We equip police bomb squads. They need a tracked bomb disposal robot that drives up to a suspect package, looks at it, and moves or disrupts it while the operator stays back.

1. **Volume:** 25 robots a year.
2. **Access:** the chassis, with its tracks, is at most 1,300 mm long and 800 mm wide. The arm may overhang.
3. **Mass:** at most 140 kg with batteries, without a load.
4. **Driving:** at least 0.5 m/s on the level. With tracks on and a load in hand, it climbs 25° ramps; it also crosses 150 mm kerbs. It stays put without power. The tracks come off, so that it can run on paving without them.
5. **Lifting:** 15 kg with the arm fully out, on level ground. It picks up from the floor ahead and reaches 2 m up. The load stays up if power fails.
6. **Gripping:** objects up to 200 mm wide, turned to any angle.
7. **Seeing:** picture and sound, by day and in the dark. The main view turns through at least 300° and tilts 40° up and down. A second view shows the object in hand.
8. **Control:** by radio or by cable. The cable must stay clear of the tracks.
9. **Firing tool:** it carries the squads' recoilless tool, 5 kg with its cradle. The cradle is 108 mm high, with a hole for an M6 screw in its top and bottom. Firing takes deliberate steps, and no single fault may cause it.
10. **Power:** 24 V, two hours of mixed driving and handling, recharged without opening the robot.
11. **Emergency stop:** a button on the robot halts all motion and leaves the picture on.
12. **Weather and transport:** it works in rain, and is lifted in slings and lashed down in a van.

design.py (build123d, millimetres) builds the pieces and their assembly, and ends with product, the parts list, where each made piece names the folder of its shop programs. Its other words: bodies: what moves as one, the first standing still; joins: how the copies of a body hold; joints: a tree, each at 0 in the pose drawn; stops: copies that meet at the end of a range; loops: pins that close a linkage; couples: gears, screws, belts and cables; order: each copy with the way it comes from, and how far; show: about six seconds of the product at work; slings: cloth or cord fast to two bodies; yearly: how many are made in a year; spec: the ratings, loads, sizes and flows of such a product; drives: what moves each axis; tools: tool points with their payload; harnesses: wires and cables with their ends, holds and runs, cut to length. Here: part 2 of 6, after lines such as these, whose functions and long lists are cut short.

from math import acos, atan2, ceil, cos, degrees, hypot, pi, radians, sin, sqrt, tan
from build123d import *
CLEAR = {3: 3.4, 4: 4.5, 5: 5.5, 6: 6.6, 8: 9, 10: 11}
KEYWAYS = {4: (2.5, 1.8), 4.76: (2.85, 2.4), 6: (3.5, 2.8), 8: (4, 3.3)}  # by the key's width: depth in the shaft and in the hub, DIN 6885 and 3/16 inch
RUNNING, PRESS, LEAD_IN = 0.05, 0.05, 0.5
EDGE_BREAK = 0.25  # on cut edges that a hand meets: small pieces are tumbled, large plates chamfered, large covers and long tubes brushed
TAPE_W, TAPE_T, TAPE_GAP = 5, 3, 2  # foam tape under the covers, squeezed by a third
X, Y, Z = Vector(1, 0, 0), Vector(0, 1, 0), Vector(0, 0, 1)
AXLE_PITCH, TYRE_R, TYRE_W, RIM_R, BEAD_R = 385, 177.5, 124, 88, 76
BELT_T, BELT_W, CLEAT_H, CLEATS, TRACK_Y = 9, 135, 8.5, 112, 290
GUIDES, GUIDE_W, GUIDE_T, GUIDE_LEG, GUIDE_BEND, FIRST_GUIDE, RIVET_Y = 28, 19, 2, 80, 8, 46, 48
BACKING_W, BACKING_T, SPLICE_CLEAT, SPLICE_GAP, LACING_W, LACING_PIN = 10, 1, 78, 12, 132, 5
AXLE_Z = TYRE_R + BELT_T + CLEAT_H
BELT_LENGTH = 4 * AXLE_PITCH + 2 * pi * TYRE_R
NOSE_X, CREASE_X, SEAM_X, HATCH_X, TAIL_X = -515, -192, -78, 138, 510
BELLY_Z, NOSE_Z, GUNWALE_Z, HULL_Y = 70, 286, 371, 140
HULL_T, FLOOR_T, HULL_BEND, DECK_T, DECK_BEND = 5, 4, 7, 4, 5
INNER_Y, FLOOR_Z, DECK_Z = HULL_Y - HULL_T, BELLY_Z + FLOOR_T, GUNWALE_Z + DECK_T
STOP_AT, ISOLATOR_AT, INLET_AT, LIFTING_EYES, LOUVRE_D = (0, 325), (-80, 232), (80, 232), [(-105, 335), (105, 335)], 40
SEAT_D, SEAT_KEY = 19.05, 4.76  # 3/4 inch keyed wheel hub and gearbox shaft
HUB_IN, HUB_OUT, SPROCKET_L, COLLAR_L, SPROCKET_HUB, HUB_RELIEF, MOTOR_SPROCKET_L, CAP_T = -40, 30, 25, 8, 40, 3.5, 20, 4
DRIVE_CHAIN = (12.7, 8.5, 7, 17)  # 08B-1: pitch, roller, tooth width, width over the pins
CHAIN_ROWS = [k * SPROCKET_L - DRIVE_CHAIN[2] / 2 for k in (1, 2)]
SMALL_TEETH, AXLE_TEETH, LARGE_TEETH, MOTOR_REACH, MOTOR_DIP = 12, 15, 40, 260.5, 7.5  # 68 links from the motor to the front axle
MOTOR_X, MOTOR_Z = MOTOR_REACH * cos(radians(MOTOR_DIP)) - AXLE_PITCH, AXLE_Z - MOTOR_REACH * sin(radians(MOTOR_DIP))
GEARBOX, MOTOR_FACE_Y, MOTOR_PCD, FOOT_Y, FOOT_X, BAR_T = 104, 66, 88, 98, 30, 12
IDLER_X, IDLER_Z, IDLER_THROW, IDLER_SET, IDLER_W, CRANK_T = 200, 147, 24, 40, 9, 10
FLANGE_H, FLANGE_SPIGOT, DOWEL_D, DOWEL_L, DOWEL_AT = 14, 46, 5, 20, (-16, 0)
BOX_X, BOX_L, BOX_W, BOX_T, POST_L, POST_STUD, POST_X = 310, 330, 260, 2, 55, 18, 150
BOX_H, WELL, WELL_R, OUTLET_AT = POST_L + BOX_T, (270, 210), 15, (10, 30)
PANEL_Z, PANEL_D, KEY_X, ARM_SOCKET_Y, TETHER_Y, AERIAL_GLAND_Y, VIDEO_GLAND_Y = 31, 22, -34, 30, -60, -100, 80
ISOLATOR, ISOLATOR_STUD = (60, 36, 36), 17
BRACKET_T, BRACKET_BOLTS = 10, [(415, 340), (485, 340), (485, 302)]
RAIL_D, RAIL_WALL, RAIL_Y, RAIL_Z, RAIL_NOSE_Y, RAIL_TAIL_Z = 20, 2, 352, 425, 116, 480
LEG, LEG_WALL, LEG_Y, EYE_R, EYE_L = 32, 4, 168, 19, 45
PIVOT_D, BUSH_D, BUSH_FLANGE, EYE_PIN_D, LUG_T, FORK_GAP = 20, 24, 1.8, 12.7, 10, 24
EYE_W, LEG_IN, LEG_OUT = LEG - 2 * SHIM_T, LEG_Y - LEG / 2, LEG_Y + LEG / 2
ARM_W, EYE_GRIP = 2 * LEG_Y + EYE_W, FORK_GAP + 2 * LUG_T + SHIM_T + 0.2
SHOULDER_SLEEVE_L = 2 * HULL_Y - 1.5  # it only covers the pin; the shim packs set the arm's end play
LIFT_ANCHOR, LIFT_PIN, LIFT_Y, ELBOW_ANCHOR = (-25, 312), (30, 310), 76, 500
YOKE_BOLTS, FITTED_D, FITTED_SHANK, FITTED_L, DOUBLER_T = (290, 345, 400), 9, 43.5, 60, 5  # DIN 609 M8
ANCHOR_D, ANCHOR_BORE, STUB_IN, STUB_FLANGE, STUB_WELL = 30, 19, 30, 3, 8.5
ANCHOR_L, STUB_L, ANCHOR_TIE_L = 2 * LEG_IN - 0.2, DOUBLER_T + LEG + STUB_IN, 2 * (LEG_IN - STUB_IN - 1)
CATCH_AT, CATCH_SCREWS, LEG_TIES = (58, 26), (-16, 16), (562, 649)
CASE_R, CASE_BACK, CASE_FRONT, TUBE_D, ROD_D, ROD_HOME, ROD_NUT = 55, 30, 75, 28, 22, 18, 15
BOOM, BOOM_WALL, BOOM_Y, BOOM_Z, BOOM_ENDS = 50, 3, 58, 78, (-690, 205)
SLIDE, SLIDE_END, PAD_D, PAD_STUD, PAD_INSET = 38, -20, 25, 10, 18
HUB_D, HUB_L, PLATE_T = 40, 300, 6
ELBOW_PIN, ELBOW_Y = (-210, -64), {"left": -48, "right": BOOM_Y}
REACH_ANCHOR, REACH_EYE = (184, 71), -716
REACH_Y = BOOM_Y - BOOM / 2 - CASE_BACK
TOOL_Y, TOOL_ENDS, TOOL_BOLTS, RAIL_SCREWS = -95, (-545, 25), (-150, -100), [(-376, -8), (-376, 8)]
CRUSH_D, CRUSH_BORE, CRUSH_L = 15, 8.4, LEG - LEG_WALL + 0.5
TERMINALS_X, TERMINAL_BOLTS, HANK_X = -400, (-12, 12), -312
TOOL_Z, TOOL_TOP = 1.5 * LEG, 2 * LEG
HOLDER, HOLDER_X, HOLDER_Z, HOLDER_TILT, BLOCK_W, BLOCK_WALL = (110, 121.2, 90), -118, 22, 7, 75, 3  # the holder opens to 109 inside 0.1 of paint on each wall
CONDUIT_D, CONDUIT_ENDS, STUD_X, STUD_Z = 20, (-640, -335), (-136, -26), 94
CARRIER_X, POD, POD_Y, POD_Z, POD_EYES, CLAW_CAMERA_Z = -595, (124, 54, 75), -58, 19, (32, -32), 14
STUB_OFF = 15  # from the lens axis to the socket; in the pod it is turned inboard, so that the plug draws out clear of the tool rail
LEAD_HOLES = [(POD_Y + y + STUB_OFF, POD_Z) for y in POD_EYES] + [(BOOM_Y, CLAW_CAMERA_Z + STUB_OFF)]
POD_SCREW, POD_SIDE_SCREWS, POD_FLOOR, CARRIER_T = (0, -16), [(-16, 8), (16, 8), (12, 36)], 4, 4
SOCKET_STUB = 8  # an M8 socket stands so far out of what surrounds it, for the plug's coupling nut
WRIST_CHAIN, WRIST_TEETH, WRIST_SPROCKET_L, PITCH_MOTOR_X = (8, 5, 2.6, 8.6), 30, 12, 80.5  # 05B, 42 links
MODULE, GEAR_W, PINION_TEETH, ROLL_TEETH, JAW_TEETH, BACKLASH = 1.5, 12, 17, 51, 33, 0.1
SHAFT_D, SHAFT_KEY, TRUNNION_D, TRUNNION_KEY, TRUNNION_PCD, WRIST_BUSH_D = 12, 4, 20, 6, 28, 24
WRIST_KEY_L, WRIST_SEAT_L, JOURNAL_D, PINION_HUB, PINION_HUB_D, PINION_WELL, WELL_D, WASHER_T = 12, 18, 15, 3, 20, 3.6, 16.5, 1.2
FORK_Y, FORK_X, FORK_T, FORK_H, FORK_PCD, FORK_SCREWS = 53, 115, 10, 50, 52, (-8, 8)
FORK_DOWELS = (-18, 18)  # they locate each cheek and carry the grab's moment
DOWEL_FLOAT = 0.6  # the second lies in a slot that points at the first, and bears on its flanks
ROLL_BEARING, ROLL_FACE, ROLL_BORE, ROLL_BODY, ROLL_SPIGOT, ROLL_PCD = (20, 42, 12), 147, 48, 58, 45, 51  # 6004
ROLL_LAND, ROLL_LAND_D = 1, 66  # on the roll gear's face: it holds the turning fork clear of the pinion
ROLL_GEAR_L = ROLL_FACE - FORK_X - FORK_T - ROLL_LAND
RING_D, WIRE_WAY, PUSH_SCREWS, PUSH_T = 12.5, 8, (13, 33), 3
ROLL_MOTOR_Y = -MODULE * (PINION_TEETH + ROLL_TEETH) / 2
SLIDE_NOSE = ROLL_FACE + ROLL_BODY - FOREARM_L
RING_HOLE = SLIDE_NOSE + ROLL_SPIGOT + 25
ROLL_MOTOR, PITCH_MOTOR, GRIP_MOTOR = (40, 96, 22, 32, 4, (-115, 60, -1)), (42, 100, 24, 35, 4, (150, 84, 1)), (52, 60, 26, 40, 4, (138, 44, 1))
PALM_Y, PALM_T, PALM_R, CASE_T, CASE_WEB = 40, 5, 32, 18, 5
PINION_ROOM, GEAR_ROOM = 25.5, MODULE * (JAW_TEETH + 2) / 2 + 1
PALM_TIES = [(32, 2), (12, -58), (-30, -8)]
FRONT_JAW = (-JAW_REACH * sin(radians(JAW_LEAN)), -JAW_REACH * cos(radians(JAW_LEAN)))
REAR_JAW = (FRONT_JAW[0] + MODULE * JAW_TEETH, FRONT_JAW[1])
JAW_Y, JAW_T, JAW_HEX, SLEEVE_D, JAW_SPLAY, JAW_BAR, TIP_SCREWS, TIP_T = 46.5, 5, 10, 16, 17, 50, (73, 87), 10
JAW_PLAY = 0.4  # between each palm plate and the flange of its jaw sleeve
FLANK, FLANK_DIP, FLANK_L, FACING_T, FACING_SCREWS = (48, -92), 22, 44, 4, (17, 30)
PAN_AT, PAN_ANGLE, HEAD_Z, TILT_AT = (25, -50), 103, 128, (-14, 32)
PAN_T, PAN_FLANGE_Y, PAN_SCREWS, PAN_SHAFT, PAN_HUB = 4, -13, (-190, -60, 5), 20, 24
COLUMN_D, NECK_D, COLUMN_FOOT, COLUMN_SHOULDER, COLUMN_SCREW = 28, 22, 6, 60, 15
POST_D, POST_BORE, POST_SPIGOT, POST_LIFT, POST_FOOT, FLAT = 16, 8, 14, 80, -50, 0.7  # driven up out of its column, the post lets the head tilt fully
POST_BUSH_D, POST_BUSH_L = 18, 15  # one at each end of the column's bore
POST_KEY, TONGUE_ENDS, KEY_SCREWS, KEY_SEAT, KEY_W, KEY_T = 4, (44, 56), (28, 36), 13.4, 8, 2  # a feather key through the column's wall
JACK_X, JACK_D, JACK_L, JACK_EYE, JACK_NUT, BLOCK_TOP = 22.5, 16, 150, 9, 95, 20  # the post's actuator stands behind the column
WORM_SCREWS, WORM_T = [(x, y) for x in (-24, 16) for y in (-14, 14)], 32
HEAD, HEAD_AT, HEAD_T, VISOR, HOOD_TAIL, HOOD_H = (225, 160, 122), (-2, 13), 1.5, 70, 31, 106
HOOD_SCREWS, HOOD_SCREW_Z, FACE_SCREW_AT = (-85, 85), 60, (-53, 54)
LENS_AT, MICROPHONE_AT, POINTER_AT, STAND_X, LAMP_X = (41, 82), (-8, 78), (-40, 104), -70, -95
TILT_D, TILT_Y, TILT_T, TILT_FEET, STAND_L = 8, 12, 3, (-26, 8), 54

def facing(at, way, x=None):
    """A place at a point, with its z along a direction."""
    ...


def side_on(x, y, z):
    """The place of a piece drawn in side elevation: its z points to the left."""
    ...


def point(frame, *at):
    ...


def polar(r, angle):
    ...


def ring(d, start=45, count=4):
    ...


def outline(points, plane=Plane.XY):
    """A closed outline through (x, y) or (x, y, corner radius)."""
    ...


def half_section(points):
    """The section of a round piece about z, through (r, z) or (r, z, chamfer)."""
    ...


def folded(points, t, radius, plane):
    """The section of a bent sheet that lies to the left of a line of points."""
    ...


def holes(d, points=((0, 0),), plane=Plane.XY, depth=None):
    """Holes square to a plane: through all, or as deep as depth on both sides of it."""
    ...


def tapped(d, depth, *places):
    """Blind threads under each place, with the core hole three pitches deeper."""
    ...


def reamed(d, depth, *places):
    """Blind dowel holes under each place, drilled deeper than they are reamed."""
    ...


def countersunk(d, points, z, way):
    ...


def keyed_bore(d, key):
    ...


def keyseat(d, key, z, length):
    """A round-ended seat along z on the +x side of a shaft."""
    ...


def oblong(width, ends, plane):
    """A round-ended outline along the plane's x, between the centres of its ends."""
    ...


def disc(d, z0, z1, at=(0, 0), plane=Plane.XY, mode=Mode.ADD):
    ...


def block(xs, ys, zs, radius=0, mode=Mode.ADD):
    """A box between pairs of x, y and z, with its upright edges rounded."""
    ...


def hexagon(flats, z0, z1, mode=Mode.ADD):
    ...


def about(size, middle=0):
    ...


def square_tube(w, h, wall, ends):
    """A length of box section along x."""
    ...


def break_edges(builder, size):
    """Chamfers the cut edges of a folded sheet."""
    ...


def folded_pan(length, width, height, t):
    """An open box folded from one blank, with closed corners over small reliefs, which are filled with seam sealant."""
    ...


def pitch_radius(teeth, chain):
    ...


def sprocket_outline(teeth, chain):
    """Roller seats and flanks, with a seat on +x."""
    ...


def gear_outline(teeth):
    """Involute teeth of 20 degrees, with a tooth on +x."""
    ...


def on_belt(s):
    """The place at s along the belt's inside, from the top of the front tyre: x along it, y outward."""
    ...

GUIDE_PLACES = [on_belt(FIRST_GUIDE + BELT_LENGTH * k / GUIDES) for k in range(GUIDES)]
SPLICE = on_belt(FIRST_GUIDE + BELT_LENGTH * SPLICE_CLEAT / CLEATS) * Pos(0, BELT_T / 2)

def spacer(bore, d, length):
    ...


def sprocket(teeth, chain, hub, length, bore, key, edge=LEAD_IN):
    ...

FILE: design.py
def long_pin(length):
    r = (PIVOT_D - RUNNING) / 2
    with BuildPart() as pin:
        revolve(half_section([(0, 0), (r, 0, 1), (r, length, 1), (0, length)]), Axis.Z)
        tapped(8, 18, facing((0, 0, 0), -Z), Pos(0, 0, length))
    return pin.part


def make_pivot_pin():
    return long_pin(ARM_W)


def make_anchor_pin():
    return long_pin(2 * HULL_Y)


def make_anchor_tube():
    r, seat, bore, depth = ANCHOR_D / 2 - RUNNING, PIVOT_D / 2, ANCHOR_BORE / 2, STUB_IN + 2
    with BuildPart() as tube:
        revolve(half_section([(seat, 0, LEAD_IN), (r, 0, 1), (r, ANCHOR_L, 1), (seat, ANCHOR_L, LEAD_IN), (seat, ANCHOR_L - depth),
                              (bore, ANCHOR_L - depth), (bore, depth), (seat, depth)]), Axis.Z)
    return tube.part


def make_anchor_stub():  # the tie's screw lies sunk in its head
    r, bore, seat = (PIVOT_D - RUNNING) / 2, CLEAR[8] / 2, STUB_FLANGE - STUB_WELL
    with BuildPart() as stub:
        revolve(half_section([(7, STUB_FLANGE), (14, STUB_FLANGE, 1), (14, 0), (r, 0), (r, -STUB_L, 1), (bore, -STUB_L), (bore, seat), (7, seat)]), Axis.Z)
    return stub.part


def make_anchor_tie():  # inside the tube; it draws stubs and legs against the tube's ends
    with BuildPart() as tie:
        disc(16, 0, ANCHOR_TIE_L)
        tapped(8, 20, facing((0, 0, 0), -Z), Pos(0, 0, ANCHOR_TIE_L))
    return tie.part


def make_eye_pin():
    r, grip = (EYE_PIN_D - RUNNING) / 2, EYE_GRIP
    with BuildPart() as pin:
        revolve(half_section([(0, 4), (9, 4, 1), (9, 0), (r, 0), (r, -grip), (5, -grip), (5, -grip - 1.25), (r, -grip - 1.25),
                              (r, -grip - 4, LEAD_IN), (0, -grip - 4)]), Axis.Z)
    return pin.part


def bush(bore, d, length, flange):
    """Pressing closes the bore a little; each pair is sized in line with a hand reamer afterwards."""
    r = (d + PRESS) / 2
    with BuildPart() as part:
        revolve(half_section([(bore / 2, BUSH_FLANGE, 0.3), (flange / 2, BUSH_FLANGE), (flange / 2, 0), (r, 0), (r, -length, LEAD_IN),
                              (bore / 2, -length, 0.3)]), Axis.Z)
    return part.part


def make_pivot_bush():
    return bush(PIVOT_D, BUSH_D, BRACKET_T, 31)


def make_shoulder_sleeve():
    with BuildPart() as tube:
        disc(25, 0, SHOULDER_SLEEVE_L)
        holes(21)
    return tube.part


def make_short_spacer():
    return spacer(PIVOT_D + 0.3, 29, INNER_Y - LIFT_Y - CASE_BACK - 0.5)


def make_long_spacer():
    return spacer(ANCHOR_D + 0.3, 37, LEG_IN - ELBOW_Y["right"] - CASE_BACK - 0.5)


def make_anchor_spacer():
    return spacer(ANCHOR_D + 0.3, 37, LEG_IN + ELBOW_Y["left"] - CASE_FRONT - 0.5)


# ---- Forearm
def make_boom():
    with BuildPart() as boom:
        square_tube(BOOM, BOOM, BOOM_WALL, BOOM_ENDS)
        chamfer(boom.edges().filter_by(Plane.YZ), EDGE_BREAK)
        for plane in (Plane.XY, Plane.XZ):
            holes(PAD_STUD, [(BOOM_ENDS[0] + PAD_INSET, 0)], plane)
        holes(PIVOT_D, [(REACH_ANCHOR[0], REACH_ANCHOR[1] - BOOM_Z)], Plane.XZ)
    return boom.part


def make_slide_tube():
    with BuildPart() as tube:
        square_tube(SLIDE, SLIDE, BOOM_WALL, (SLIDE_NOSE, SLIDE_END))
        for plane in (Plane.XY, Plane.XZ):
            holes(PAD_STUD, [(SLIDE_END - PAD_INSET, 0)], plane)
        holes(CLEAR[6], [(SLIDE_NOSE + x, 0) for x in PUSH_SCREWS])
        holes(16, [(RING_HOLE, 0)], Plane.XZ.offset(-SLIDE / 2), 5)  # the slip ring's leads
    return tube.part


def make_slide_pad():
    t, r = (BOOM - SLIDE) / 2 - BOOM_WALL - 0.25, (PAD_STUD + 0.08) / 2
    with BuildPart() as pad:
        revolve(half_section([(0, t), (PAD_D / 2, t, 1), (PAD_D / 2, 0), (r, 0), (r, -BOOM_WALL, LEAD_IN), (0, -BOOM_WALL)]), Axis.Z)
    return pad.part


def make_elbow_hub():
    seat, depth = BUSH_D / 2, BRACKET_T + 2
    with BuildPart() as hub:
        revolve(half_section([(seat, 0, LEAD_IN), (HUB_D / 2, 0, 1), (HUB_D / 2, HUB_L, 1), (seat, HUB_L, LEAD_IN), (seat, HUB_L - depth),
                              (seat - 1, HUB_L - depth), (seat - 1, depth), (seat, depth)]), Axis.Z)
    return hub.part


def elbow_plate(top):
    with BuildPart() as plate:
        extrude(outline([(-245, top, 6), (-245, -12, 8), (-175, -12, 20), (-140, 12, 20), (-70, 12, 20), (-25, -30, 20), (30, -30, 28), (30, top, 6)]), PLATE_T)
        holes(HUB_D + 0.3)
        block(about(LEG + 0.3, ELBOW_PIN[0]), about(LEG + 0.3, LEG / 2), (0, PLATE_T), mode=Mode.SUBTRACT)
    return plate.part


def make_elbow_plate():
    return elbow_plate(BOOM_Z)


def make_rail_plate():
    with BuildPart() as plate:
        add(elbow_plate(TOOL_TOP - 3))
        holes(CLEAR[8], [(x, TOOL_Z) for x in TOOL_BOLTS])
    return plate.part


def make_forearm_tie():
    with BuildPart() as tie:
        square_tube(LEG, LEG, LEG_WALL, (TOOL_Y - LEG / 2 - 2 * PLATE_T, BOOM_Y + BOOM / 2 + 2 * PLATE_T))
    return tie.part


def make_tool_rail():
    with BuildPart() as rail:
        square_tube(LEG, LEG, LEG_WALL, TOOL_ENDS)
        chamfer(rail.edges().filter_by(Plane.YZ), EDGE_BREAK)
        holes(CLEAR[8], [(x, 0) for x in TOOL_BOLTS], Plane.XZ)
        holes(CRUSH_D + 0.5, [(x, 0) for x in TOOL_BOLTS], Plane.XZ.offset(-LEG / 2), 6)  # the crush sleeves pass the inner wall
        holes(5, RAIL_SCREWS, Plane.XZ.offset(LEG / 2), 6)
        holes(CLEAR[5], [(TERMINALS_X + x, 0) for x in TERMINAL_BOLTS])
        holes(10.5, [(TERMINALS_X + x, 0) for x in TERMINAL_BOLTS], Plane.XY.offset(LEG / 2), 6)  # the screws' heads pass the top wall
        holes(4, [(x, 0) for x in PAN_SCREWS], Plane.XY.offset(LEG / 2), 6)
    return rail.part


def make_crush_sleeve():  # between the rail's outer wall and the holder bolt's nut
    return make_ring(CRUSH_BORE, CRUSH_D, CRUSH_L)


def make_conduit():
    with BuildPart() as tube:
        disc(CONDUIT_D, *CONDUIT_ENDS)
        holes(CONDUIT_D - 4, plane=Plane.XY.offset(CONDUIT_ENDS[0]))
    return tube.part


def make_boom_stud():
    length = BOOM_Y - BOOM / 2 - PAN_FLANGE_Y
    with BuildPart() as stud:
        disc(16, 0, length)
        tapped(8, 18, Pos(0, 0, length))
    return stud.part


def make_camera_carrier():
    top = BOOM_Z - BOOM / 2
    with BuildPart() as plate:
        extrude(outline([(-110, 0, 5), (95, 0, 5), (95, top, 3), (-42, top, 5), (-42, 80, 3), (-110, 80, 3)]), CARRIER_T)
        holes(CLEAR[6], [(POD_Y + y, POD_Z) for y in POD_EYES] + [(BOOM_Y + y, CLAW_CAMERA_Z) for y in (-22, 22)])
        holes(13, LEAD_HOLES)
    return plate.part


def make_camera_pod():
    with BuildPart() as pod:
        block(about(POD[0]), about(POD[1]), (0, POD[2]), 3)
        for x in POD_EYES:
            disc(44.6, POD_FLOOR, POD[2], (x, 0), mode=Mode.SUBTRACT)
        block(about(12), about(POD[1] - 8), (0, POD[2] - 10), 3, Mode.SUBTRACT)
        holes(3.2, [POD_SCREW])
        holes(3.2, POD_SIDE_SCREWS, Plane.YZ.offset(POD[0] / 2), 20)
        holes(CLEAR[6], [(x, 0) for x in POD_EYES])
        holes(9, [(x - STUB_OFF, 0) for x in POD_EYES])
    return pod.part


HOLDER_FRAME = side_on(HOLDER_X, TOOL_Y - LEG / 2 - PLATE_T, HOLDER_Z) * Rot(0, 0, HOLDER_TILT)
HOLDER_BOLTS = [tuple(point(HOLDER_FRAME.inverse(), x, 0, TOOL_Z))[:2] for x in TOOL_BOLTS]


def make_holder_block():
    with BuildPart() as box:
        square_tube(100, BLOCK_W, BLOCK_WALL, about(HOLDER[1]))
        holes(CLEAR[8], [(y, -x) for x, y in HOLDER_BOLTS])
    return box.part


def make_crush_tube():  # faced to slide into the block's raw bore
    return make_ring(CRUSH_BORE, CRUSH_D, BLOCK_W - 2 * BLOCK_WALL - 0.5)


def make_tool_holder():
    """It takes a tool's own cradle, 108 mm high, with 1 mm of play, in which the barrel is clamped; the thumb screws enter the cradle's holes."""
    length, height, depth = HOLDER
    with BuildPart() as holder:
        extrude(folded([(-height / 2, depth), (-height / 2, 0), (height / 2, 0), (height / 2, depth)], PLATE_T, 8, Plane.YZ), length / 2, both=True)
        fillet(holder.edges().filter_by(Axis.Y).group_by(Axis.Z)[-1], 6)
        holes(CLEAR[8], HOLDER_BOLTS)
        holes(6, [(0, depth - 30)], Plane.XZ)
    return holder.part


def make_dome_pin():
    r, length = (PIVOT_D - RUNNING) / 2, CASE_FRONT + CASE_BACK + BOOM
    with BuildPart() as pin:
        revolve(half_section([(0, 10), (8, 10), (15, 7), (20, 2), (20, 0), (r, 0), (r, -length, 1), (0, -length)]), Axis.Z)
        tapped(8, 18, facing((0, 0, -length), -Z))
    return pin.part


def make_push_plate():
    x, y = REACH_EYE - SLIDE_NOSE, REACH_Y - BOOM_Y
    with BuildPart() as plate:
        extrude(outline([(0, 19, 4), (0, -19, 8), (x - 8, y - 15, 12), (x + 15, y - 15, 12), (x + 15, -19, 8), (48, 19, 8)]), PUSH_T)
        holes(CLEAR[6], [(at, 0) for at in PUSH_SCREWS])
        holes(EYE_PIN_D, [(x, y)])
    return plate.part


def make_eye_spacer():
    return spacer(13, 20, BOOM_Z - REACH_ANCHOR[1] + (SLIDE - ROD_D) / 2 - 0.2)


# ---- Wrist
def make_roll_housing():
    seat, spigot, end = ROLL_BEARING[1] / 2, SLIDE / 2 - BOOM_WALL - 0.1, ROLL_BODY + ROLL_SPIGOT
    with BuildPart() as housing:
        revolve(half_section([(seat, 0, LEAD_IN), (30, 0, LEAD_IN), (30, ROLL_BODY, 4), (spigot, ROLL_BODY), (spigot, end, 1), (RING_D / 2, end),
                              (RING_D / 2, ROLL_BORE + 2), (seat - 3, ROLL_BORE + 2), (seat - 3, ROLL_BORE), (seat, ROLL_BORE)]), Axis.Z)
        tapped(4, 10, *[facing((*p, 0), -Z) for p in ring(ROLL_PCD)])
        holes(6, [(0, ROLL_BODY + z) for z in PUSH_SCREWS], Plane.XZ)
    return housing.part


SPINDLE_NOSE, SPINDLE_THREAD, SPINDLE_KEY = FORK_X + 2 - ROLL_FACE, 7, -10


def make_roll_spindle():
    r, width, relief = ROLL_BEARING[0] / 2, ROLL_BEARING[2], SPINDLE_NOSE + SPINDLE_THREAD
    seat = r - RUNNING / 2  # the gear slides on; the bearings are pressed on
    with BuildPart() as spindle:
        revolve(half_section([(WIRE_WAY / 2, SPINDLE_NOSE), (seat, SPINDLE_NOSE, 0.7), (seat, relief), (r - 0.8, relief), (r - 0.8, relief + 2), (seat, relief + 2),
                              (seat, -1), (r, 0), (r, width), (12.5, width), (12.5, ROLL_BORE - width), (r, ROLL_BORE - width), (r, ROLL_BORE, LEAD_IN),
                              (WIRE_WAY / 2, ROLL_BORE)]), Axis.Z)
        keyseat(2 * r, TRUNNION_KEY, SPINDLE_KEY, WRIST_SEAT_L)
    return spindle.part


def make_roll_plate():
    with BuildPart() as plate:
        extrude(outline([(31, 31, 26), (-20, 31, 30), (ROLL_MOTOR_Y - 22, 20, 16), (ROLL_MOTOR_Y - 22, -20, 16), (-20, -31, 30), (31, -31, 26)]), PLATE_T)
        holes(ROLL_BEARING[1] - 6)
        holes(CLEAR[4], ring(ROLL_PCD))
        holes(ROLL_MOTOR[2], [(ROLL_MOTOR_Y, 0)])
        holes(CLEAR[4], ring(ROLL_MOTOR[3]), Plane((ROLL_MOTOR_Y, 0, 0)))
    return plate.part


def make_roll_gear():
    with BuildPart() as gear:
        extrude(gear_outline(ROLL_TEETH), GEAR_W, Z)
        disc(ROLL_LAND_D, -ROLL_LAND, 0)
        disc(28, GEAR_W, ROLL_GEAR_L)
        chamfer(gear.edges().sort_by(Axis.Z)[-1], 0.7)
        keyed_bore(ROLL_BEARING[0], TRUNNION_KEY)
        holes(5, ring(FORK_PCD))
    return gear.part


def make_pinion():
    with BuildPart() as gear:
        extrude(gear_outline(PINION_TEETH), GEAR_W, Z)
        disc(PINION_HUB_D, GEAR_W, GEAR_W + PINION_HUB)
        disc(WELL_D, 0, PINION_WELL, mode=Mode.SUBTRACT)  # the shaft's end screw lies in it
        keyed_bore(SHAFT_D, SHAFT_KEY)
    return gear.part


def make_fork_base(allowance=0):
    with BuildPart() as base:
        block(about(2 * (FORK_Y + allowance)), about(FORK_H), (0, FORK_T))
        holes(35)
        holes(CLEAR[5], ring(FORK_PCD))
        tapped(5, 12, *[facing((s * FORK_Y, y, FORK_T / 2), X * s) for s in (-1, 1) for y in FORK_SCREWS])
        reamed(DOWEL_D, DOWEL_L - PLATE_T + 1, *[facing((s * FORK_Y, y, FORK_T / 2), X * s) for s in (-1, 1) for y in FORK_DOWELS])
    return base.part


def make_fork_cheek():
    end = FORK_X + FORK_T
    with BuildPart() as cheek:
        extrude(outline([(end, FORK_H / 2), (50, FORK_H / 2), (-22, 21, 20), (-22, -21, 20), (50, -FORK_H / 2), (end, -FORK_H / 2)]), PLATE_T)
        holes(WRIST_BUSH_D)
        holes(PITCH_MOTOR[2] + 0.3, [(PITCH_MOTOR_X, 0)])
        holes(CLEAR[4], ring(PITCH_MOTOR[3]), Plane((PITCH_MOTOR_X, 0, 0)))
        holes(CLEAR[5], [(FORK_X + FORK_T / 2, y) for y in FORK_SCREWS])
        holes(DOWEL_D, [(FORK_X + FORK_T / 2, FORK_DOWELS[0])])
        extrude(oblong(DOWEL_D, about(DOWEL_FLOAT, FORK_DOWELS[1]), Plane((FORK_X + FORK_T / 2, 0, 0), Y, Z)), PLATE_T, mode=Mode.SUBTRACT)
    return cheek.part


def make_wrist_bush():
    return bush(TRUNNION_D, WRIST_BUSH_D, PLATE_T, 28)


SPROCKET_SEAT = FORK_Y + PLATE_T + 0.5 - PALM_Y - PALM_T
WRIST_KEY_AT = SPROCKET_SEAT + WRIST_SPROCKET_L - WRIST_KEY_L / 2 - 0.1


def trunnion(length):
    r = (TRUNNION_D - RUNNING) / 2
    with BuildPart() as stub:
        revolve(half_section([(0, -4), (5.95, -4, LEAD_IN), (5.95, 0), (19, 0), (19, PLATE_T, LEAD_IN), (r, PLATE_T), (r, length, LEAD_IN), (0, length)]), Axis.Z)
        holes(4, ring(TRUNNION_PCD))
    return stub.part


def make_idle_trunnion():
    return trunnion(SPROCKET_SEAT + 2)


def make_drive_trunnion():
    length = SPROCKET_SEAT + WRIST_SPROCKET_L
    with BuildPart() as stub:
        add(trunnion(length))
        tapped(6, 14, Pos(0, 0, length))
        keyseat(TRUNNION_D, TRUNNION_KEY, WRIST_KEY_AT, WRIST_SEAT_L)
    return stub.part


def make_wrist_sprocket():
    return sprocket(WRIST_TEETH, WRIST_CHAIN, 40, WRIST_SPROCKET_L, TRUNNION_D, TRUNNION_KEY)


def make_wrist_pinion():
    return sprocket(SMALL_TEETH, WRIST_CHAIN, 22, WRIST_SPROCKET_L, SHAFT_D, SHAFT_KEY)


def make_wrist_cap():
    with BuildPart() as cap:
        revolve(half_section([(3.3, 0), (20, 0), (20, 2), (15, 5), (8, 7), (3.3, 7)]), Axis.Z)
    return cap.part


# ---- Grab
def palm_outline():
    with BuildSketch() as sketch:
        Polygon((0, 0), FRONT_JAW, REAR_JAW, align=None)
        offset(amount=PALM_R)
    return sketch.sketch


def make_palm_plate():
    with BuildPart() as plate:
        extrude(palm_outline(), PALM_T)
        holes(12)
        holes(SLEEVE_D, [FRONT_JAW, REAR_JAW])
        countersunk(4, PALM_TIES, 0, -Z)
        countersunk(4, ring(TRUNNION_PCD), PALM_T, Z)
    return plate.part


def make_drive_palm_plate():
    with BuildPart() as plate:
        mirror(make_palm_plate(), Plane.XY.offset(PALM_T / 2))
    return plate.part


def make_gear_case():
    with BuildPart() as case:
        extrude(palm_outline(), CASE_T)
        with BuildSketch():
            Circle(PINION_ROOM)
            with Locations(FRONT_JAW, REAR_JAW):
                Circle(GEAR_ROOM)
            Polygon((0, 0), FRONT_JAW, REAR_JAW, align=None)
        extrude(amount=CASE_T - CASE_WEB, mode=Mode.SUBTRACT)
        holes(GRIP_MOTOR[2])
        holes(13, [FRONT_JAW, REAR_JAW])
        holes(CLEAR[4], PALM_TIES)
        countersunk(4, ring(GRIP_MOTOR[3]), CASE_T - CASE_WEB, -Z)
    return case.part


def make_palm_tie():
    length = 2 * PALM_Y - CASE_T
    with BuildPart() as tie:
        disc(8, 0, length)
        tapped(4, 10, facing((0, 0, 0), -Z), Pos(0, 0, length))
    return tie.part


def make_jaw_gear():
    with BuildPart() as gear:
        extrude(gear_outline(JAW_TEETH), GEAR_W, Z)
        hexagon(JAW_HEX + RUNNING, 0, GEAR_W, Mode.SUBTRACT)
    return gear.part


def make_jaw_shaft():
    length = 2 * (JAW_Y + JAW_T)
    with BuildPart() as shaft:
        hexagon(JAW_HEX, 0, length)
        tapped(5, 12, facing((0, 0, 0), -Z), Pos(0, 0, length))
    return shaft.part


def make_jaw_sleeve():
    r, flange = (SLEEVE_D - RUNNING) / 2, JAW_Y - PALM_Y - PALM_T - JAW_PLAY
    with BuildPart() as journal:
        revolve(half_section([(0, 0), (10, 0), (10, -flange), (r, -flange), (r, -flange - PALM_T, LEAD_IN), (0, -flange - PALM_T)]), Axis.Z)
        hexagon(JAW_HEX + RUNNING, -flange - PALM_T, 0, Mode.SUBTRACT)
    return journal.part


ALONG_JAW = Plane(Rot(0, 0, -90 - JAW_SPLAY))
BAR_SCREWS = (-7, 7)
ALONG_FLANK = Pos(*FLANK) * Rot(0, 0, -FLANK_DIP)
FACING_SEATS = [ALONG_FLANK * facing((x, 0, TIP_T / 2), Y, X) for x in FACING_SCREWS]


def make_jaw_plate():
    end = TIP_SCREWS[1] + 8
    with BuildPart() as plate:
        extrude(outline([(-13, -13, 12), (end, -10, 8), (end, 10, 8), (-13, 13, 12)], ALONG_JAW), JAW_T)
        hexagon(JAW_HEX + RUNNING, 0, JAW_T, Mode.SUBTRACT)
        holes(CLEAR[4], [(JAW_BAR + x, 0) for x in BAR_SCREWS], ALONG_JAW)
        holes(CLEAR[4], [(x, 0) for x in TIP_SCREWS], ALONG_JAW)
    return plate.part


def jaw_bar(length):
    with BuildPart() as bar:
        block(about(25), about(8), (0, length))
        tapped(4, 12, *[facing((x, 0, z), way) for x in BAR_SCREWS for z, way in ((0, -Z), (length, Z))])
    return bar.part


def make_jaw_bar():
    return jaw_bar(2 * JAW_Y)


def make_short_jaw_bar():
    return jaw_bar(2 * (JAW_Y - TIP_T))


def finger_outline():
    """It ends in a hook, so that a round load rests on the point and doesn't wedge the flank."""
    throat = tuple(point(ALONG_FLANK, FLANK_L, 0))[:2]
    return outline([(-29, -66, 3), (-10, -61, 3), (-16, -91, 5), (*FLANK, 60), (*throat, 6), (103, -99, 3), (103, -117, 4), (36, -121, 110), (-39, -99, 12)])


def make_jaw_tip():
    with BuildPart() as tip:
        extrude(finger_outline(), TIP_T, Z)
        holes(CLEAR[4], [(x, 0) for x in TIP_SCREWS], ALONG_JAW)
        tapped(3, 7, *FACING_SEATS)
    return tip.part


def make_jaw_facing():  # white rubber on the finger's flank and round its hook
    with BuildPart() as rubber:
        with BuildSketch():
            offset(finger_outline(), FACING_T)
            add(finger_outline(), mode=Mode.SUBTRACT)
            add(outline([(56, -80), (56, -105), (92, -114), (92, -130), (120, -130), (120, -80)]), mode=Mode.INTERSECT)
        extrude(amount=TIP_T, dir=Z)
        for seat in FACING_SEATS:
            with Locations(seat):
                countersunk(3, [(0, 0)], FACING_T, Z)
    return rubber.part


# ---- Camera head
def make_pan_bracket():
    section = [(TOOL_Y - LEG / 2, TOOL_TOP), (PAN_FLANGE_Y, TOOL_TOP), (PAN_FLANGE_Y, 108)]
    with BuildPart() as bracket:
        extrude(folded(section, PAN_T, DECK_BEND, Plane.YZ.offset(-225)), 280)
        floor = Plane.XY.offset(TOOL_TOP)
        holes(CLEAR[4], [(x, TOOL_Y) for x in PAN_SCREWS], floor)
        holes(26, [PAN_AT], floor)
        holes(CLEAR[4], WORM_SCREWS, Plane((*PAN_AT, TOOL_TOP)))
        holes(CLEAR[8], [(x, STUD_Z) for x in STUD_X], Plane.XZ)
    return bracket.part


COLUMN_TOP, PAN_TOP, POST_SCREW = HEAD_Z - TOOL_TOP + TILT_AT[1] - 10, HEAD_Z - TOOL_TOP + TILT_AT[1] + BLOCK_TOP, 7
KEYWAY_FLOOR, SEAT_ENDS = POST_D / 2 - KEYWAYS[POST_KEY][0], (KEY_SCREWS[0], COLUMN_SHOULDER)
KEYWAY_ENDS = (POST_FOOT - POST_KEY, TONGUE_ENDS[1] + 2)
ALONG_POST = Plane((0, 0, 0), Z, X)


def make_pan_column():
    bore, socket, neck, r, foot, collar = POST_BUSH_D / 2, PAN_SHAFT / 2, NECK_D / 2, COLUMN_D / 2, JACK_X - JACK_EYE / 2, COLUMN_SCREW + 7
    with BuildPart() as column:
        revolve(half_section([(socket, COLUMN_FOOT, LEAD_IN), (foot, COLUMN_FOOT, 1.5), (foot, collar, LEAD_IN), (r, collar), (r, COLUMN_SHOULDER, 1), (neck, COLUMN_SHOULDER),
                              (neck, COLUMN_TOP, 0.3), (bore, COLUMN_TOP, 0.3), (bore, PAN_HUB), (socket, PAN_HUB)]), Axis.Z)
        extrude(oblong(KEY_W + 2, SEAT_ENDS, ALONG_POST.offset(KEY_SEAT)), KEY_T, mode=Mode.SUBTRACT)
        extrude(oblong(POST_KEY, TONGUE_ENDS, ALONG_POST), r, mode=Mode.SUBTRACT)
        holes(3, [(0, z) for z in KEY_SCREWS], Plane.YZ.offset(r), 10)
        holes(5, [(0, COLUMN_SCREW)], Plane.YZ.offset(r), 10)
        holes(4, [(0, COLUMN_SCREW)], Plane.YZ.offset(-r), 10)
    return column.part


def make_camera_post():
    r, spigot, bore = (POST_D - RUNNING) / 2, (POST_SPIGOT - RUNNING) / 2, POST_BORE / 2
    with BuildPart() as post:
        revolve(half_section([(bore, POST_FOOT, 1), (r, POST_FOOT, 1), (r, COLUMN_TOP), (spigot, COLUMN_TOP), (spigot, PAN_TOP, LEAD_IN), (bore, PAN_TOP, 1)]), Axis.Z)
        block((POST_SPIGOT / 2 - FLAT, POST_D), about(POST_D), about(8, PAN_TOP - POST_SCREW), mode=Mode.SUBTRACT)
        extrude(oblong(POST_KEY, KEYWAY_ENDS, ALONG_POST.offset(KEYWAY_FLOOR)), POST_KEY, mode=Mode.SUBTRACT)
    return post.part


def make_post_key():  # its tongue fills the column's window and slides in the post's keyway
    with BuildPart() as key:
        extrude(oblong(KEY_W, (KEY_SCREWS[0], TONGUE_ENDS[1]), Plane.XY), KEY_T)
        extrude(oblong(POST_KEY - RUNNING, TONGUE_ENDS, Plane.XY), KEYWAY_FLOOR + 0.2 - KEY_SEAT)
        holes(CLEAR[3], [(x, 0) for x in KEY_SCREWS])
    return key.part


def make_tilt_block():
    front, rear = -26, JACK_X + JACK_D / 2 + 7
    with BuildPart() as part:
        block((front, rear), about(20), (-10, BLOCK_TOP))
        holes(POST_SPIGOT)
        holes(JACK_D, [(JACK_X, 0)])
        holes(TILT_D, [(TILT_AT[0], 0)], Plane.XZ)
        for x, z, depth in ((front, 0, 11), (front, BLOCK_TOP - POST_SCREW, 24), (rear, BLOCK_TOP - POST_SCREW, 11)):
            holes(5, [(0, z)], Plane.YZ.offset(x), depth)
    return part.part


def tilt_bracket(hand):
    """An angle beside the head's slot; z runs along the tilt axis, away from the block."""
    foot = HEAD_T - TILT_AT[1]
    with BuildPart() as bracket:
        extrude(folded([(foot, 48), (foot, 0), (22, 0)], TILT_T, 4, Plane.YZ), 34, both=True)
        holes(CLEAR[4], [(hand * x, 41) for x in TILT_FEET], Plane.XZ)
        holes(12)
    return bracket.part


def make_tilt_motor_bracket():
    with BuildPart() as bracket:
        add(tilt_bracket(1))
        countersunk(4, [(-x, y) for x, y in WORM_SCREWS], 0, -Z)
    return bracket.part


def make_tilt_bush_bracket():
    return tilt_bracket(-1)


def make_tilt_bush():
    return bush(TILT_D, 12, 5, 15)

def make_head_tray(edge=EDGE_BREAK):
    front = Plane.YZ.offset(-HEAD[0] / 2)
    with BuildPart() as tray:
        folded_pan(*HEAD, HEAD_T)
        break_edges(tray, edge)
        floor = Plane((-HEAD_AT[0], -HEAD_AT[1], 0))
        with BuildSketch(floor):  # the pan column's slot
            with Locations((21, 0)):
                RectangleRounded(128, NECK_D + 2, 5)
        extrude(amount=HEAD_T, mode=Mode.SUBTRACT)
        holes(CLEAR[4], [(TILT_AT[0] + x, s * (TILT_Y + 41)) for x in TILT_FEET for s in (-1, 1)], floor)
        holes(7, [(STAND_X, LENS_AT[0])], floor)
        for d, (y, z) in ((49, LENS_AT), (12.4, MICROPHONE_AT), (12.4, POINTER_AT), (3.2, FACE_SCREW_AT)):
            holes(d, [(y - HEAD_AT[1], z)], front, 5)
        holes(3.2, [(x, HOOD_SCREW_Z) for x in HOOD_SCREWS], Plane.XZ)
    return tray.part


def make_head_hood(edge=EDGE_BREAK):
    half, top = HEAD[1] / 2 + HEAD_T, HEAD[2] + 2 * HEAD_T
    front, rear = -HEAD[0] / 2 - VISOR, HEAD[0] / 2 + HOOD_TAIL
    with BuildPart() as hood:
        extrude(folded([(half, top - HOOD_H), (half, top), (-half, top), (-half, top - HOOD_H)], HEAD_T, HEAD_T, Plane.YZ.offset(front)), rear - front)
        extrude(outline([(front, top - 50), (front, top - HOOD_H), (front + 62, top - HOOD_H)], Plane.XZ), half, both=True, mode=Mode.SUBTRACT)
        break_edges(hood, edge)
        holes(CLEAR[4], [(x, HOOD_SCREW_Z) for x in HOOD_SCREWS], Plane.XZ)
        holes(10.5, [(LAMP_X, 0)])
    return hood.part


def make_camera_stand():
    with BuildPart() as stand:
        disc(25, 0, STAND_L)
        holes(7)
    return stand.part


# ---- Standard parts
HEADS = {"ISO4762": {4: (7, 4), 5: (8.5, 5), 6: (10, 6), 8: (13, 8)}, "ISO4017": {8: (13, 5.3), 10: (16, 6.4)}, "ISO10642": {3: (6.7, 1.86), 4: (9, 2.5), 5: (11.2, 3.1)},
         "ISO7380": {3: (5.7, 1.65), 4: (7.6, 2.2), 5: (9.5, 2.75), 6: (10.5, 3.3), 6.35: (11, 3.3), 8: (14, 4.4)}, "TAPPING": {3.9: (7.5, 2.8)}}
LOCK_NUTS = {4: (7, 5), 5: (8, 6.2), 6: (10, 7), 8: (13, 9.2), 10: (16, 11.4)}


def make_screw(standard, d, length):
    wide, high = HEADS.get(standard, {}).get(d, (d, 0))
    head = {"ISO4762": [(d / 2, 0), (wide / 2, 0), (wide / 2, high, high / 10), (0, high)], "ISO10642": [(d / 2, -high), (wide / 2, 0), (0, 0)],
            "ISO4017": [(d / 2, 0), (0, 0)], "ISO4026": [(d / 2, 0), (0, 0)]}
    button = [(d / 2, 0), (wide / 2, 0), (0.46 * wide, 0.4 * high), (0.22 * wide, high), (0, high)]
    section = [(0, -length), (d / 2, -length, 0.4), *head.get(standard, button)]
    with BuildPart() as screw:
        revolve(half_section(section), Axis.Z)
        if standard == "ISO4017":
            hexagon(wide, 0, high)
        else:
            hexagon(0.55 * d, section[-1][1] - 0.35 * d, section[-1][1], Mode.SUBTRACT)
    return screw.part


def make_nut(d, flats, height):
    with BuildPart() as nut:
        hexagon(flats, 0, height)
        holes(d)
    return nut.part


def make_ring(bore, d, width):
    with BuildPart() as part:
        disc(d, 0, width)
        holes(bore)
    return part.part


def make_key(width, height, length):
    with BuildPart() as key:
        block(about(length), about(width), (0, height))
    return key.part


def make_round_key(size, length):
    with BuildPart() as key:
        with BuildSketch():
            SlotOverall(length - 0.1, size)
        extrude(amount=size)
    return key.part


def make_pin_clip(groove, d, t):
    with BuildPart() as clip:
        disc(d, 0, t)
        holes(groove)
        block((0, d / 2), about(0.84 * groove), (0, t), mode=Mode.SUBTRACT)
    return clip.part


def make_lifting_eye():
    with BuildPart() as eye:
        revolve(half_section([(0, -17), (5, -17, LEAD_IN), (5, 0), (12.5, 0), (12.5, 4), (8, 8), (0, 8)]), Axis.Z)
        with Locations(facing((0, 0, 23), X, Z)):
            Torus(17.5, 5)
    return eye.part


def make_rail_plug():
    bore = RAIL_D / 2 - RAIL_WALL
    return make_round((0, 3), (RAIL_D / 2, 3, 1), (RAIL_D / 2, 0), (bore + 0.02, 0), (bore + 0.02, -11, LEAD_IN), (bore - 2, -11), (bore - 2, 0), (0, 0))


def make_louvre():  # an insect mesh lies behind its slats
    r = LOUVRE_D / 2
    with BuildPart() as vent:
        revolve(half_section([(0, 3), (r + 3, 3, 1.5), (r + 3, 0), (r, 0), (r, -10, LEAD_IN), (r - 2.5, -10), (r - 2.5, 0), (0, 0)]), Axis.Z)
        for y, length in ((-12, 20), (-6, 30), (0, 34), (6, 30), (12, 20)):
            block(about(length), about(4.5, y), (0, 3), 1, Mode.SUBTRACT)
    return vent.part


def make_lid_catch():
    with BuildPart() as catch:
        block(about(46), about(36), (0, 1.5), 4)
        block(about(20), (-14, 16), (1.5, 6), 2)
        disc(14, 6, 9)
        block(about(22), about(3), (9, 16), 1)
        holes(CLEAR[4], [(u, 0) for u in CATCH_SCREWS])
    return catch.part


def make_round(*section):
    with BuildPart() as part:
        revolve(half_section(section), Axis.Z)
    return part.part


def make_track_rivet():
    grip = BELT_T + BACKING_T
    return make_round((0, 3), (4.3, 0), (2.5, 0), (2.5, -grip), (4.3, -grip), (0, -grip - 3))


def make_fitted_bolt():
    flats, high = HEADS["ISO4017"][8]
    with BuildPart() as bolt:
        revolve(half_section([(0, 0), (FITTED_D / 2, 0), (FITTED_D / 2, 1 - FITTED_SHANK), (4, -FITTED_SHANK), (4, -FITTED_L, 0.6), (0, -FITTED_L)]), Axis.Z)
        hexagon(flats, 0, high)
    return bolt.part


def make_thumb_screw():
    return make_round((0, -14), (3, -14, 0.5), (3, 0), (6, 0), (6, 4), (9, 4), (9, 10, 1), (0, 10))


def make_spacer_bolt():
    with BuildPart() as post:
        hexagon(10, 0, POST_L)
        disc(6, -POST_STUD, 0)
        disc(6, POST_L - 14, POST_L, mode=Mode.SUBTRACT)
    return post.part


def make_gland(thread, cable):
    with BuildPart() as gland:
        r = thread / 2
        revolve(half_section([(0, -8), (r, -8), (r, 5), (r + 1.5, 5), (r + 1.5, 18, 3), (0, 18)]), Axis.Z)
        hexagon(thread + 3, 0, 3.5)
        holes(cable)
    return gland.part


def make_panel_unit(face, high, deep, d=PANEL_D):
    """A socket, switch or sensor with a threaded body, which a nut holds in a wall."""
    return make_round((0, -deep), (d / 2 - 1, -deep), (d / 2 - 1, -10), (d / 2, -10), (d / 2, 0), (face / 2, 0), (face / 2, high, 1), (0, high))


def make_key_switch():
    with BuildPart() as switch:
        add(make_panel_unit(32, 5, 28))
        disc(18, 4, 5, mode=Mode.SUBTRACT)
        disc(14, 4, 6)
        block(about(2), about(9), (0, 6), mode=Mode.SUBTRACT)
    return switch.part


def make_stop_button():
    return make_round((0, -30), (10, -30), (10, -10), (11, -10), (11, 0), (15, 0), (15, 8), (9, 10), (9, 16), (20, 16), (20, 28, 5), (0, 28))


def make_isolator():
    """Its body lies behind the wall; the key stands in the threaded neck."""
    width, height, depth = ISOLATOR
    with BuildPart() as switch:
        block(about(width), about(height), (-depth, 0), 4)
        disc(PANEL_D, 0, 14)
        block(about(19), about(6), (14, 34), 2)
    return switch.part


def make_socket():
    """An M23 x 1 coupling thread stands on its flange."""
    return make_round((0, -14), (10, -14), (10, -10), (11, -10), (11, 0), (14.5, 0), (14.5, 4, 1), (11.5, 4), (11.5, 14, LEAD_IN), (0, 14))


def make_arm_plug():
    return make_round((0, 0), (11.5, 0), (11.5, -9), (14, -9), (14, 16, 1), (11, 16), (11, 62, 1), (9, 62), (8, 78), (0, 78))


def make_cable_bush(hole, length):
    r = hole / 2
    return make_round((r - 1.3, 1.2, LEAD_IN), (r + 1.5, 1.2), (r + 1.5, 0), (r + 0.02, 0), (r + 0.02, -length, LEAD_IN), (r - 1.3, -length))


def make_lid_seal(length, width):
    with BuildPart() as tape:
        block(about(length + 2), about(width + 2), (-TAPE_T, 0), 3)
        block(about(length + 2 - 2 * TAPE_W), about(width + 2 - 2 * TAPE_W), (-TAPE_T, 0), mode=Mode.SUBTRACT)
    return tape.part


def make_well_seal():  # two widths of tape between the hatch and the deck box
    with BuildPart() as tape:
        block(about(WELL[0] + 4 * TAPE_W), about(WELL[1] + 4 * TAPE_W), (-TAPE_T, 0), WELL_R + 2 * TAPE_W)
        block(about(WELL[0]), about(WELL[1]), (-TAPE_T, 0), WELL_R, Mode.SUBTRACT)
    return tape.part


def make_deck_seal():
    """Tape on the walls' level edges, and two widths of it on each deck beam."""
    seams = (CREASE_X - TAPE_W, SEAM_X, HATCH_X, TAIL_X)
    with BuildPart() as tape:
        block((CREASE_X, TAIL_X), about(2 * HULL_Y), (0, TAPE_T))
        for front, rear in zip(seams, seams[1:]):
            block((front + TAPE_W, rear - TAPE_W), about(2 * (HULL_Y - TAPE_W)), (0, TAPE_T), mode=Mode.SUBTRACT)
    return tape.part


def make_nose_seal():
    length = hypot(CREASE_X - NOSE_X, GUNWALE_Z - NOSE_Z)
    with BuildPart() as tape:
        block((0, length), about(2 * HULL_Y), (0, TAPE_T))
        block((TAPE_W, length), about(2 * (HULL_Y - TAPE_W)), (0, TAPE_T), mode=Mode.SUBTRACT)
    return tape.part


# ---- Bought units
def make_rim():
    inside = [(RIM_R, 53), (RIM_R - 6, 52), (BEAD_R - 2, 47), (BEAD_R - 2, 39), (58, 33), (54, 27), (51, 22)]
    outside = [(RIM_R, 51), (RIM_R - 5, 50), (BEAD_R, 46), (BEAD_R, 37), (60, 31), (54, 20)]
    flip = lambda line: [(r, -z) for r, z in line]
    web = [(26, 22), (17, HUB_OUT), (0, HUB_OUT), (0, HUB_IN), (17, HUB_IN), (17, 19), (51, 19)]
    with BuildPart() as rim:
        revolve(half_section(inside + web + flip(inside[::-1]) + flip(outside) + outside[::-1]), Axis.Z)
        keyed_bore(SEAT_D, SEAT_KEY)
        disc(11, 28, 45, (0, 65), mode=Mode.SUBTRACT)
    return rim.part


def make_tyre():
    wall = [(BEAD_R, 46), (RIM_R - 5, 50), (RIM_R, 51), (120, TYRE_W / 2 + 2, 60), (TYRE_R, TYRE_W / 2 - 3, 28)]
    lining = [(BEAD_R, 40), (120, TYRE_W / 2 - 4, 55), (TYRE_R - 10, TYRE_W / 2 - 9, 22)]
    flip = lambda line: [(p[0], -p[1], *p[2:]) for p in line]
    with BuildPart() as tyre:
        revolve(outline(wall + flip(wall[::-1]) + flip(lining) + lining[::-1], Plane.XZ), Axis.Z)
        with PolarLocations(TYRE_R, 24):
            with Locations((0, 0, -TYRE_W / 2), (0, 0, TYRE_W / 2)):
                Box(28, 12, 28, mode=Mode.SUBTRACT)
    return tyre.part


def make_valve():
    return make_round((0, 33), (5.5, 33), (5.5, 41), (3.5, 45), (3.5, 49), (4.5, 49), (4.5, 57, 1), (0, 57))


def make_track_belt():
    """A length of cleated belting with two plies of polyester, skived and punched for the guides and laced at its ends."""
    cleat = [(-6.5, BELT_T), (-5, BELT_T + CLEAT_H), (5, BELT_T + CLEAT_H), (6.5, BELT_T)]
    tread = [point(on_belt(FIRST_GUIDE + BELT_LENGTH * (k + 0.5) / CLEATS), *p) for k in range(CLEATS) if abs(k + 0.5 - SPLICE_CLEAT) > 1 for p in cleat]
    with BuildPart() as belt:
        with BuildSketch(mode=Mode.PRIVATE) as inside:
            SlotCenterToCenter(2 * AXLE_PITCH, 2 * TYRE_R)
            with Locations(*GUIDE_PLACES):  # beds for the guides
                Rectangle(GUIDE_W + 0.4, 2 * GUIDE_T)
        extrude(Face(Wire.make_polygon(tread[::-1]), inside.wires()), BELT_W / 2, both=True)
        with Locations(*[place * facing((0, BELT_T / 2, s * RIVET_Y), Y) for place in GUIDE_PLACES for s in (-1, 1)]):
            Cylinder(2.5, BELT_T + 2, mode=Mode.SUBTRACT)
        with Locations(SPLICE):
            Box(SPLICE_GAP, 2 * BELT_T, 2 * BELT_W, mode=Mode.SUBTRACT)
    return belt.part


def make_track_lacing():  # one half of the hinged fastener, stapled through the belt's end
    r, knuckle = BELT_T / 2 + 1, LACING_W / 6
    with BuildPart() as lacing:
        extrude(outline([(-r, -r, 5), (24, -r), (24, r), (-r, r, 5)]), LACING_W / 2, both=True)
        block((SPLICE_GAP / 2, 24), about(BELT_T), about(LACING_W), mode=Mode.SUBTRACT)
        holes(LACING_PIN + 0.1)
        for k in (-3, -1, 1):
            block((-r, SPLICE_GAP / 2), about(2 * r), about(knuckle + 1, (k + 0.5) * knuckle), mode=Mode.SUBTRACT)
    return lacing.part


def make_lacing_pin():
    r, grip = LACING_PIN / 2, LACING_W + 0.2
    return make_round((0, 1.5), (4, 1.5, LEAD_IN), (4, 0), (r, 0), (r, -grip), (2, -grip), (2, -grip - 0.75), (r, -grip - 0.75), (r, -grip - 3, LEAD_IN), (0, -grip - 3))


def make_chain(chain, *wheels):
    """A roller chain about z = 0, anticlockwise round sprockets given as x, y and teeth, each with a seat on +x."""
    pitch, roller, tooth, width = chain
    circles = [(Vector(x, y), pitch_radius(teeth, chain), 360 / teeth) for x, y, teeth in wheels]
    runs = [degrees(atan2((b - a).Y, (b - a).X) - acos((ra - rb) / (b - a).length)) for (a, ra, _), (b, rb, _) in zip(circles, circles[1:] + circles)]
    wraps, pins = [], []
    for (centre, r, step), on, off in zip(circles, runs[-1:] + runs, runs):
        seats = range(ceil(on / step - 0.5), ceil((on + (off - on) % 360) / step + 0.5))
        wraps.append([centre + polar(r, k * step) for k in seats])
    for here, there in zip(wraps, wraps[1:] + wraps):
        links = round((there[0] - here[-1]).length / pitch)
        pins += here + [here[-1] + (there[0] - here[-1]) * (k / links) for k in range(1, links)]
    edges = [[], []]
    for a, b, c in zip(pins[-1:] + pins, pins, pins[1:] + pins):
        for edge, s in zip(edges, (-1, 1)):
            edge += [b + Z.cross(c - a).normalized() * (0.47 * s * pitch), (b + c) / 2 + Z.cross(c - b).normalized() * (0.36 * s * pitch)]
    plates, inside = Face(Wire.make_polygon(edges[0]), [Wire.make_polygon(edges[1])]), tooth / 2 + 0.4
    with BuildPart() as part:
        extrude([Pos(0, 0, z) * plates for z in (-width / 2, inside)], width / 2 - inside, Z, clean=False)
        with Locations(*[p for wrap in wraps for p in wrap]):
            Cylinder(roller / 2, tooth + 2)
    return part.part


def make_axle_chain():
    """From the middle axle, with x upward."""
    rise, along = polar(IDLER_THROW, IDLER_SET)
    return make_chain(DRIVE_CHAIN, (0, 0, AXLE_TEETH), (0, AXLE_PITCH, AXLE_TEETH), (IDLER_Z + rise - AXLE_Z, IDLER_X + along, AXLE_TEETH))


def make_motor_chain():
    """From the front axle, with x upward."""
    return make_chain(DRIVE_CHAIN, (0, 0, LARGE_TEETH), (MOTOR_Z - AXLE_Z, MOTOR_X + AXLE_PITCH, SMALL_TEETH))


def make_idler():
    with BuildPart() as wheel:
        extrude(sprocket_outline(AXLE_TEETH, DRIVE_CHAIN), DRIVE_CHAIN[2] / 2, both=True)
        holes(15.2)
    return wheel.part


MOTOR_TIP = INNER_Y - CHAIN_ROWS[1] + DRIVE_CHAIN[2] / 2 - MOTOR_FACE_Y
# Gearmotors' outputs: diameter, key, journal, start, seat, its length, end thread and its depth
DRIVE_SHAFT = (SEAT_D, SEAT_KEY, 25, -39.9, MOTOR_TIP - MOTOR_SPROCKET_L, MOTOR_SPROCKET_L, 8, 19)
PINION_FIT = GEAR_W + PINION_HUB - PINION_WELL
ROLL_SHAFT, PITCH_SHAFT, GRIP_SHAFT = [(SHAFT_D, SHAFT_KEY, JOURNAL_D, -14.9, seat, length, 4, 10) for seat, length in (
    (ROLL_GEAR_L - GEAR_W - PINION_HUB, PINION_FIT), (PLATE_T + 0.5, WRIST_SPROCKET_L), (CASE_WEB + 0.5 - PINION_HUB, PINION_FIT))]


def make_drive_motor():
    """Worm gearbox at the origin with its face on z = 0; motor and brake lie along -x."""
    with BuildPart() as motor:
        block(about(GEARBOX), about(GEARBOX), (-62, 0), 14)
        for d, x0, x1 in ((74, -60, -52), (80, -200, -60), (72, -236, -200)):
            disc(d, x0, x1, (0, -24), Plane.YZ)
        disc(45, 0, HULL_T)
        disc(25.1, -40, HULL_T, mode=Mode.SUBTRACT)
        holes(8, ring(MOTOR_PCD), depth=16)
    return motor.part


def make_keyed_shaft(d, key, journal, start, seat, length, screw, depth):
    """A gearmotor's h7 output with its key. It ends just inside the hub, which the end screw draws against the shoulder."""
    r, tip = d / 2 - 0.01, seat + length - 0.3
    with BuildPart() as shaft:
        revolve(half_section([(0, start), (journal / 2, start), (journal / 2, seat), (r, seat), (r, tip, 0.3), (0, tip)]), Axis.Z)
        block((d / 4, d / 2 + key - KEYWAYS[key][0]), about(key - 0.02), (seat + 0.2, tip - 0.4))
        holes(screw, plane=Plane.XY.offset(tip), depth=depth)
    return shaft.part


def make_gearmotor(d, length, pilot, circle, screw, socket):
    bore = JOURNAL_D / 2 + 0.05
    with BuildPart() as motor:
        revolve(half_section([(bore, 2), (pilot / 2 - 0.1, 2), (pilot / 2 - 0.1, 0), (d / 2, 0), (d / 2, -0.45 * length), (d / 2 - 1.5, -0.45 * length),
                              (d / 2 - 1.5, -length, 2), (0, -length), (0, -15), (bore, -15)]), Axis.Z)
        holes(screw, ring(circle), depth=9)
        mouth = Plane(motor_socket(d, socket))
        extrude(outline([(-12, -6), (6, -6, 5), (6, 6, 5), (-12, 6)], mouth.offset(-SOCKET_STUB)), -8)
        disc(8, -SOCKET_STUB, 0, plane=mouth)
    return motor.part


def motor_socket(d, socket):
    """The mouth of the socket that lies along a gearmotor's can, from its angle, its distance behind the face and the way it points."""
    angle, behind, way = socket
    return Rot(0, 0, angle) * facing((d / 2 + 7, 0, -behind), Z * way, X)


def make_worm_motor(bore):
    with BuildPart() as motor:
        block((-38, 22), about(40), (-WORM_T, 0), 4)
        disc(31, -92, -38, (0, -WORM_T / 2), Plane.YZ)
        holes(bore + 0.1)
        holes(4, WORM_SCREWS, depth=9)
    return motor.part


def make_pan_output():
    with BuildPart() as hub:
        disc(PAN_SHAFT - RUNNING, -WORM_T, PAN_HUB)
        holes(POST_D + 0.3)
        block((PAN_SHAFT / 2 - FLAT, PAN_SHAFT), about(PAN_SHAFT), about(8, COLUMN_SCREW), mode=Mode.SUBTRACT)
    return hub.part
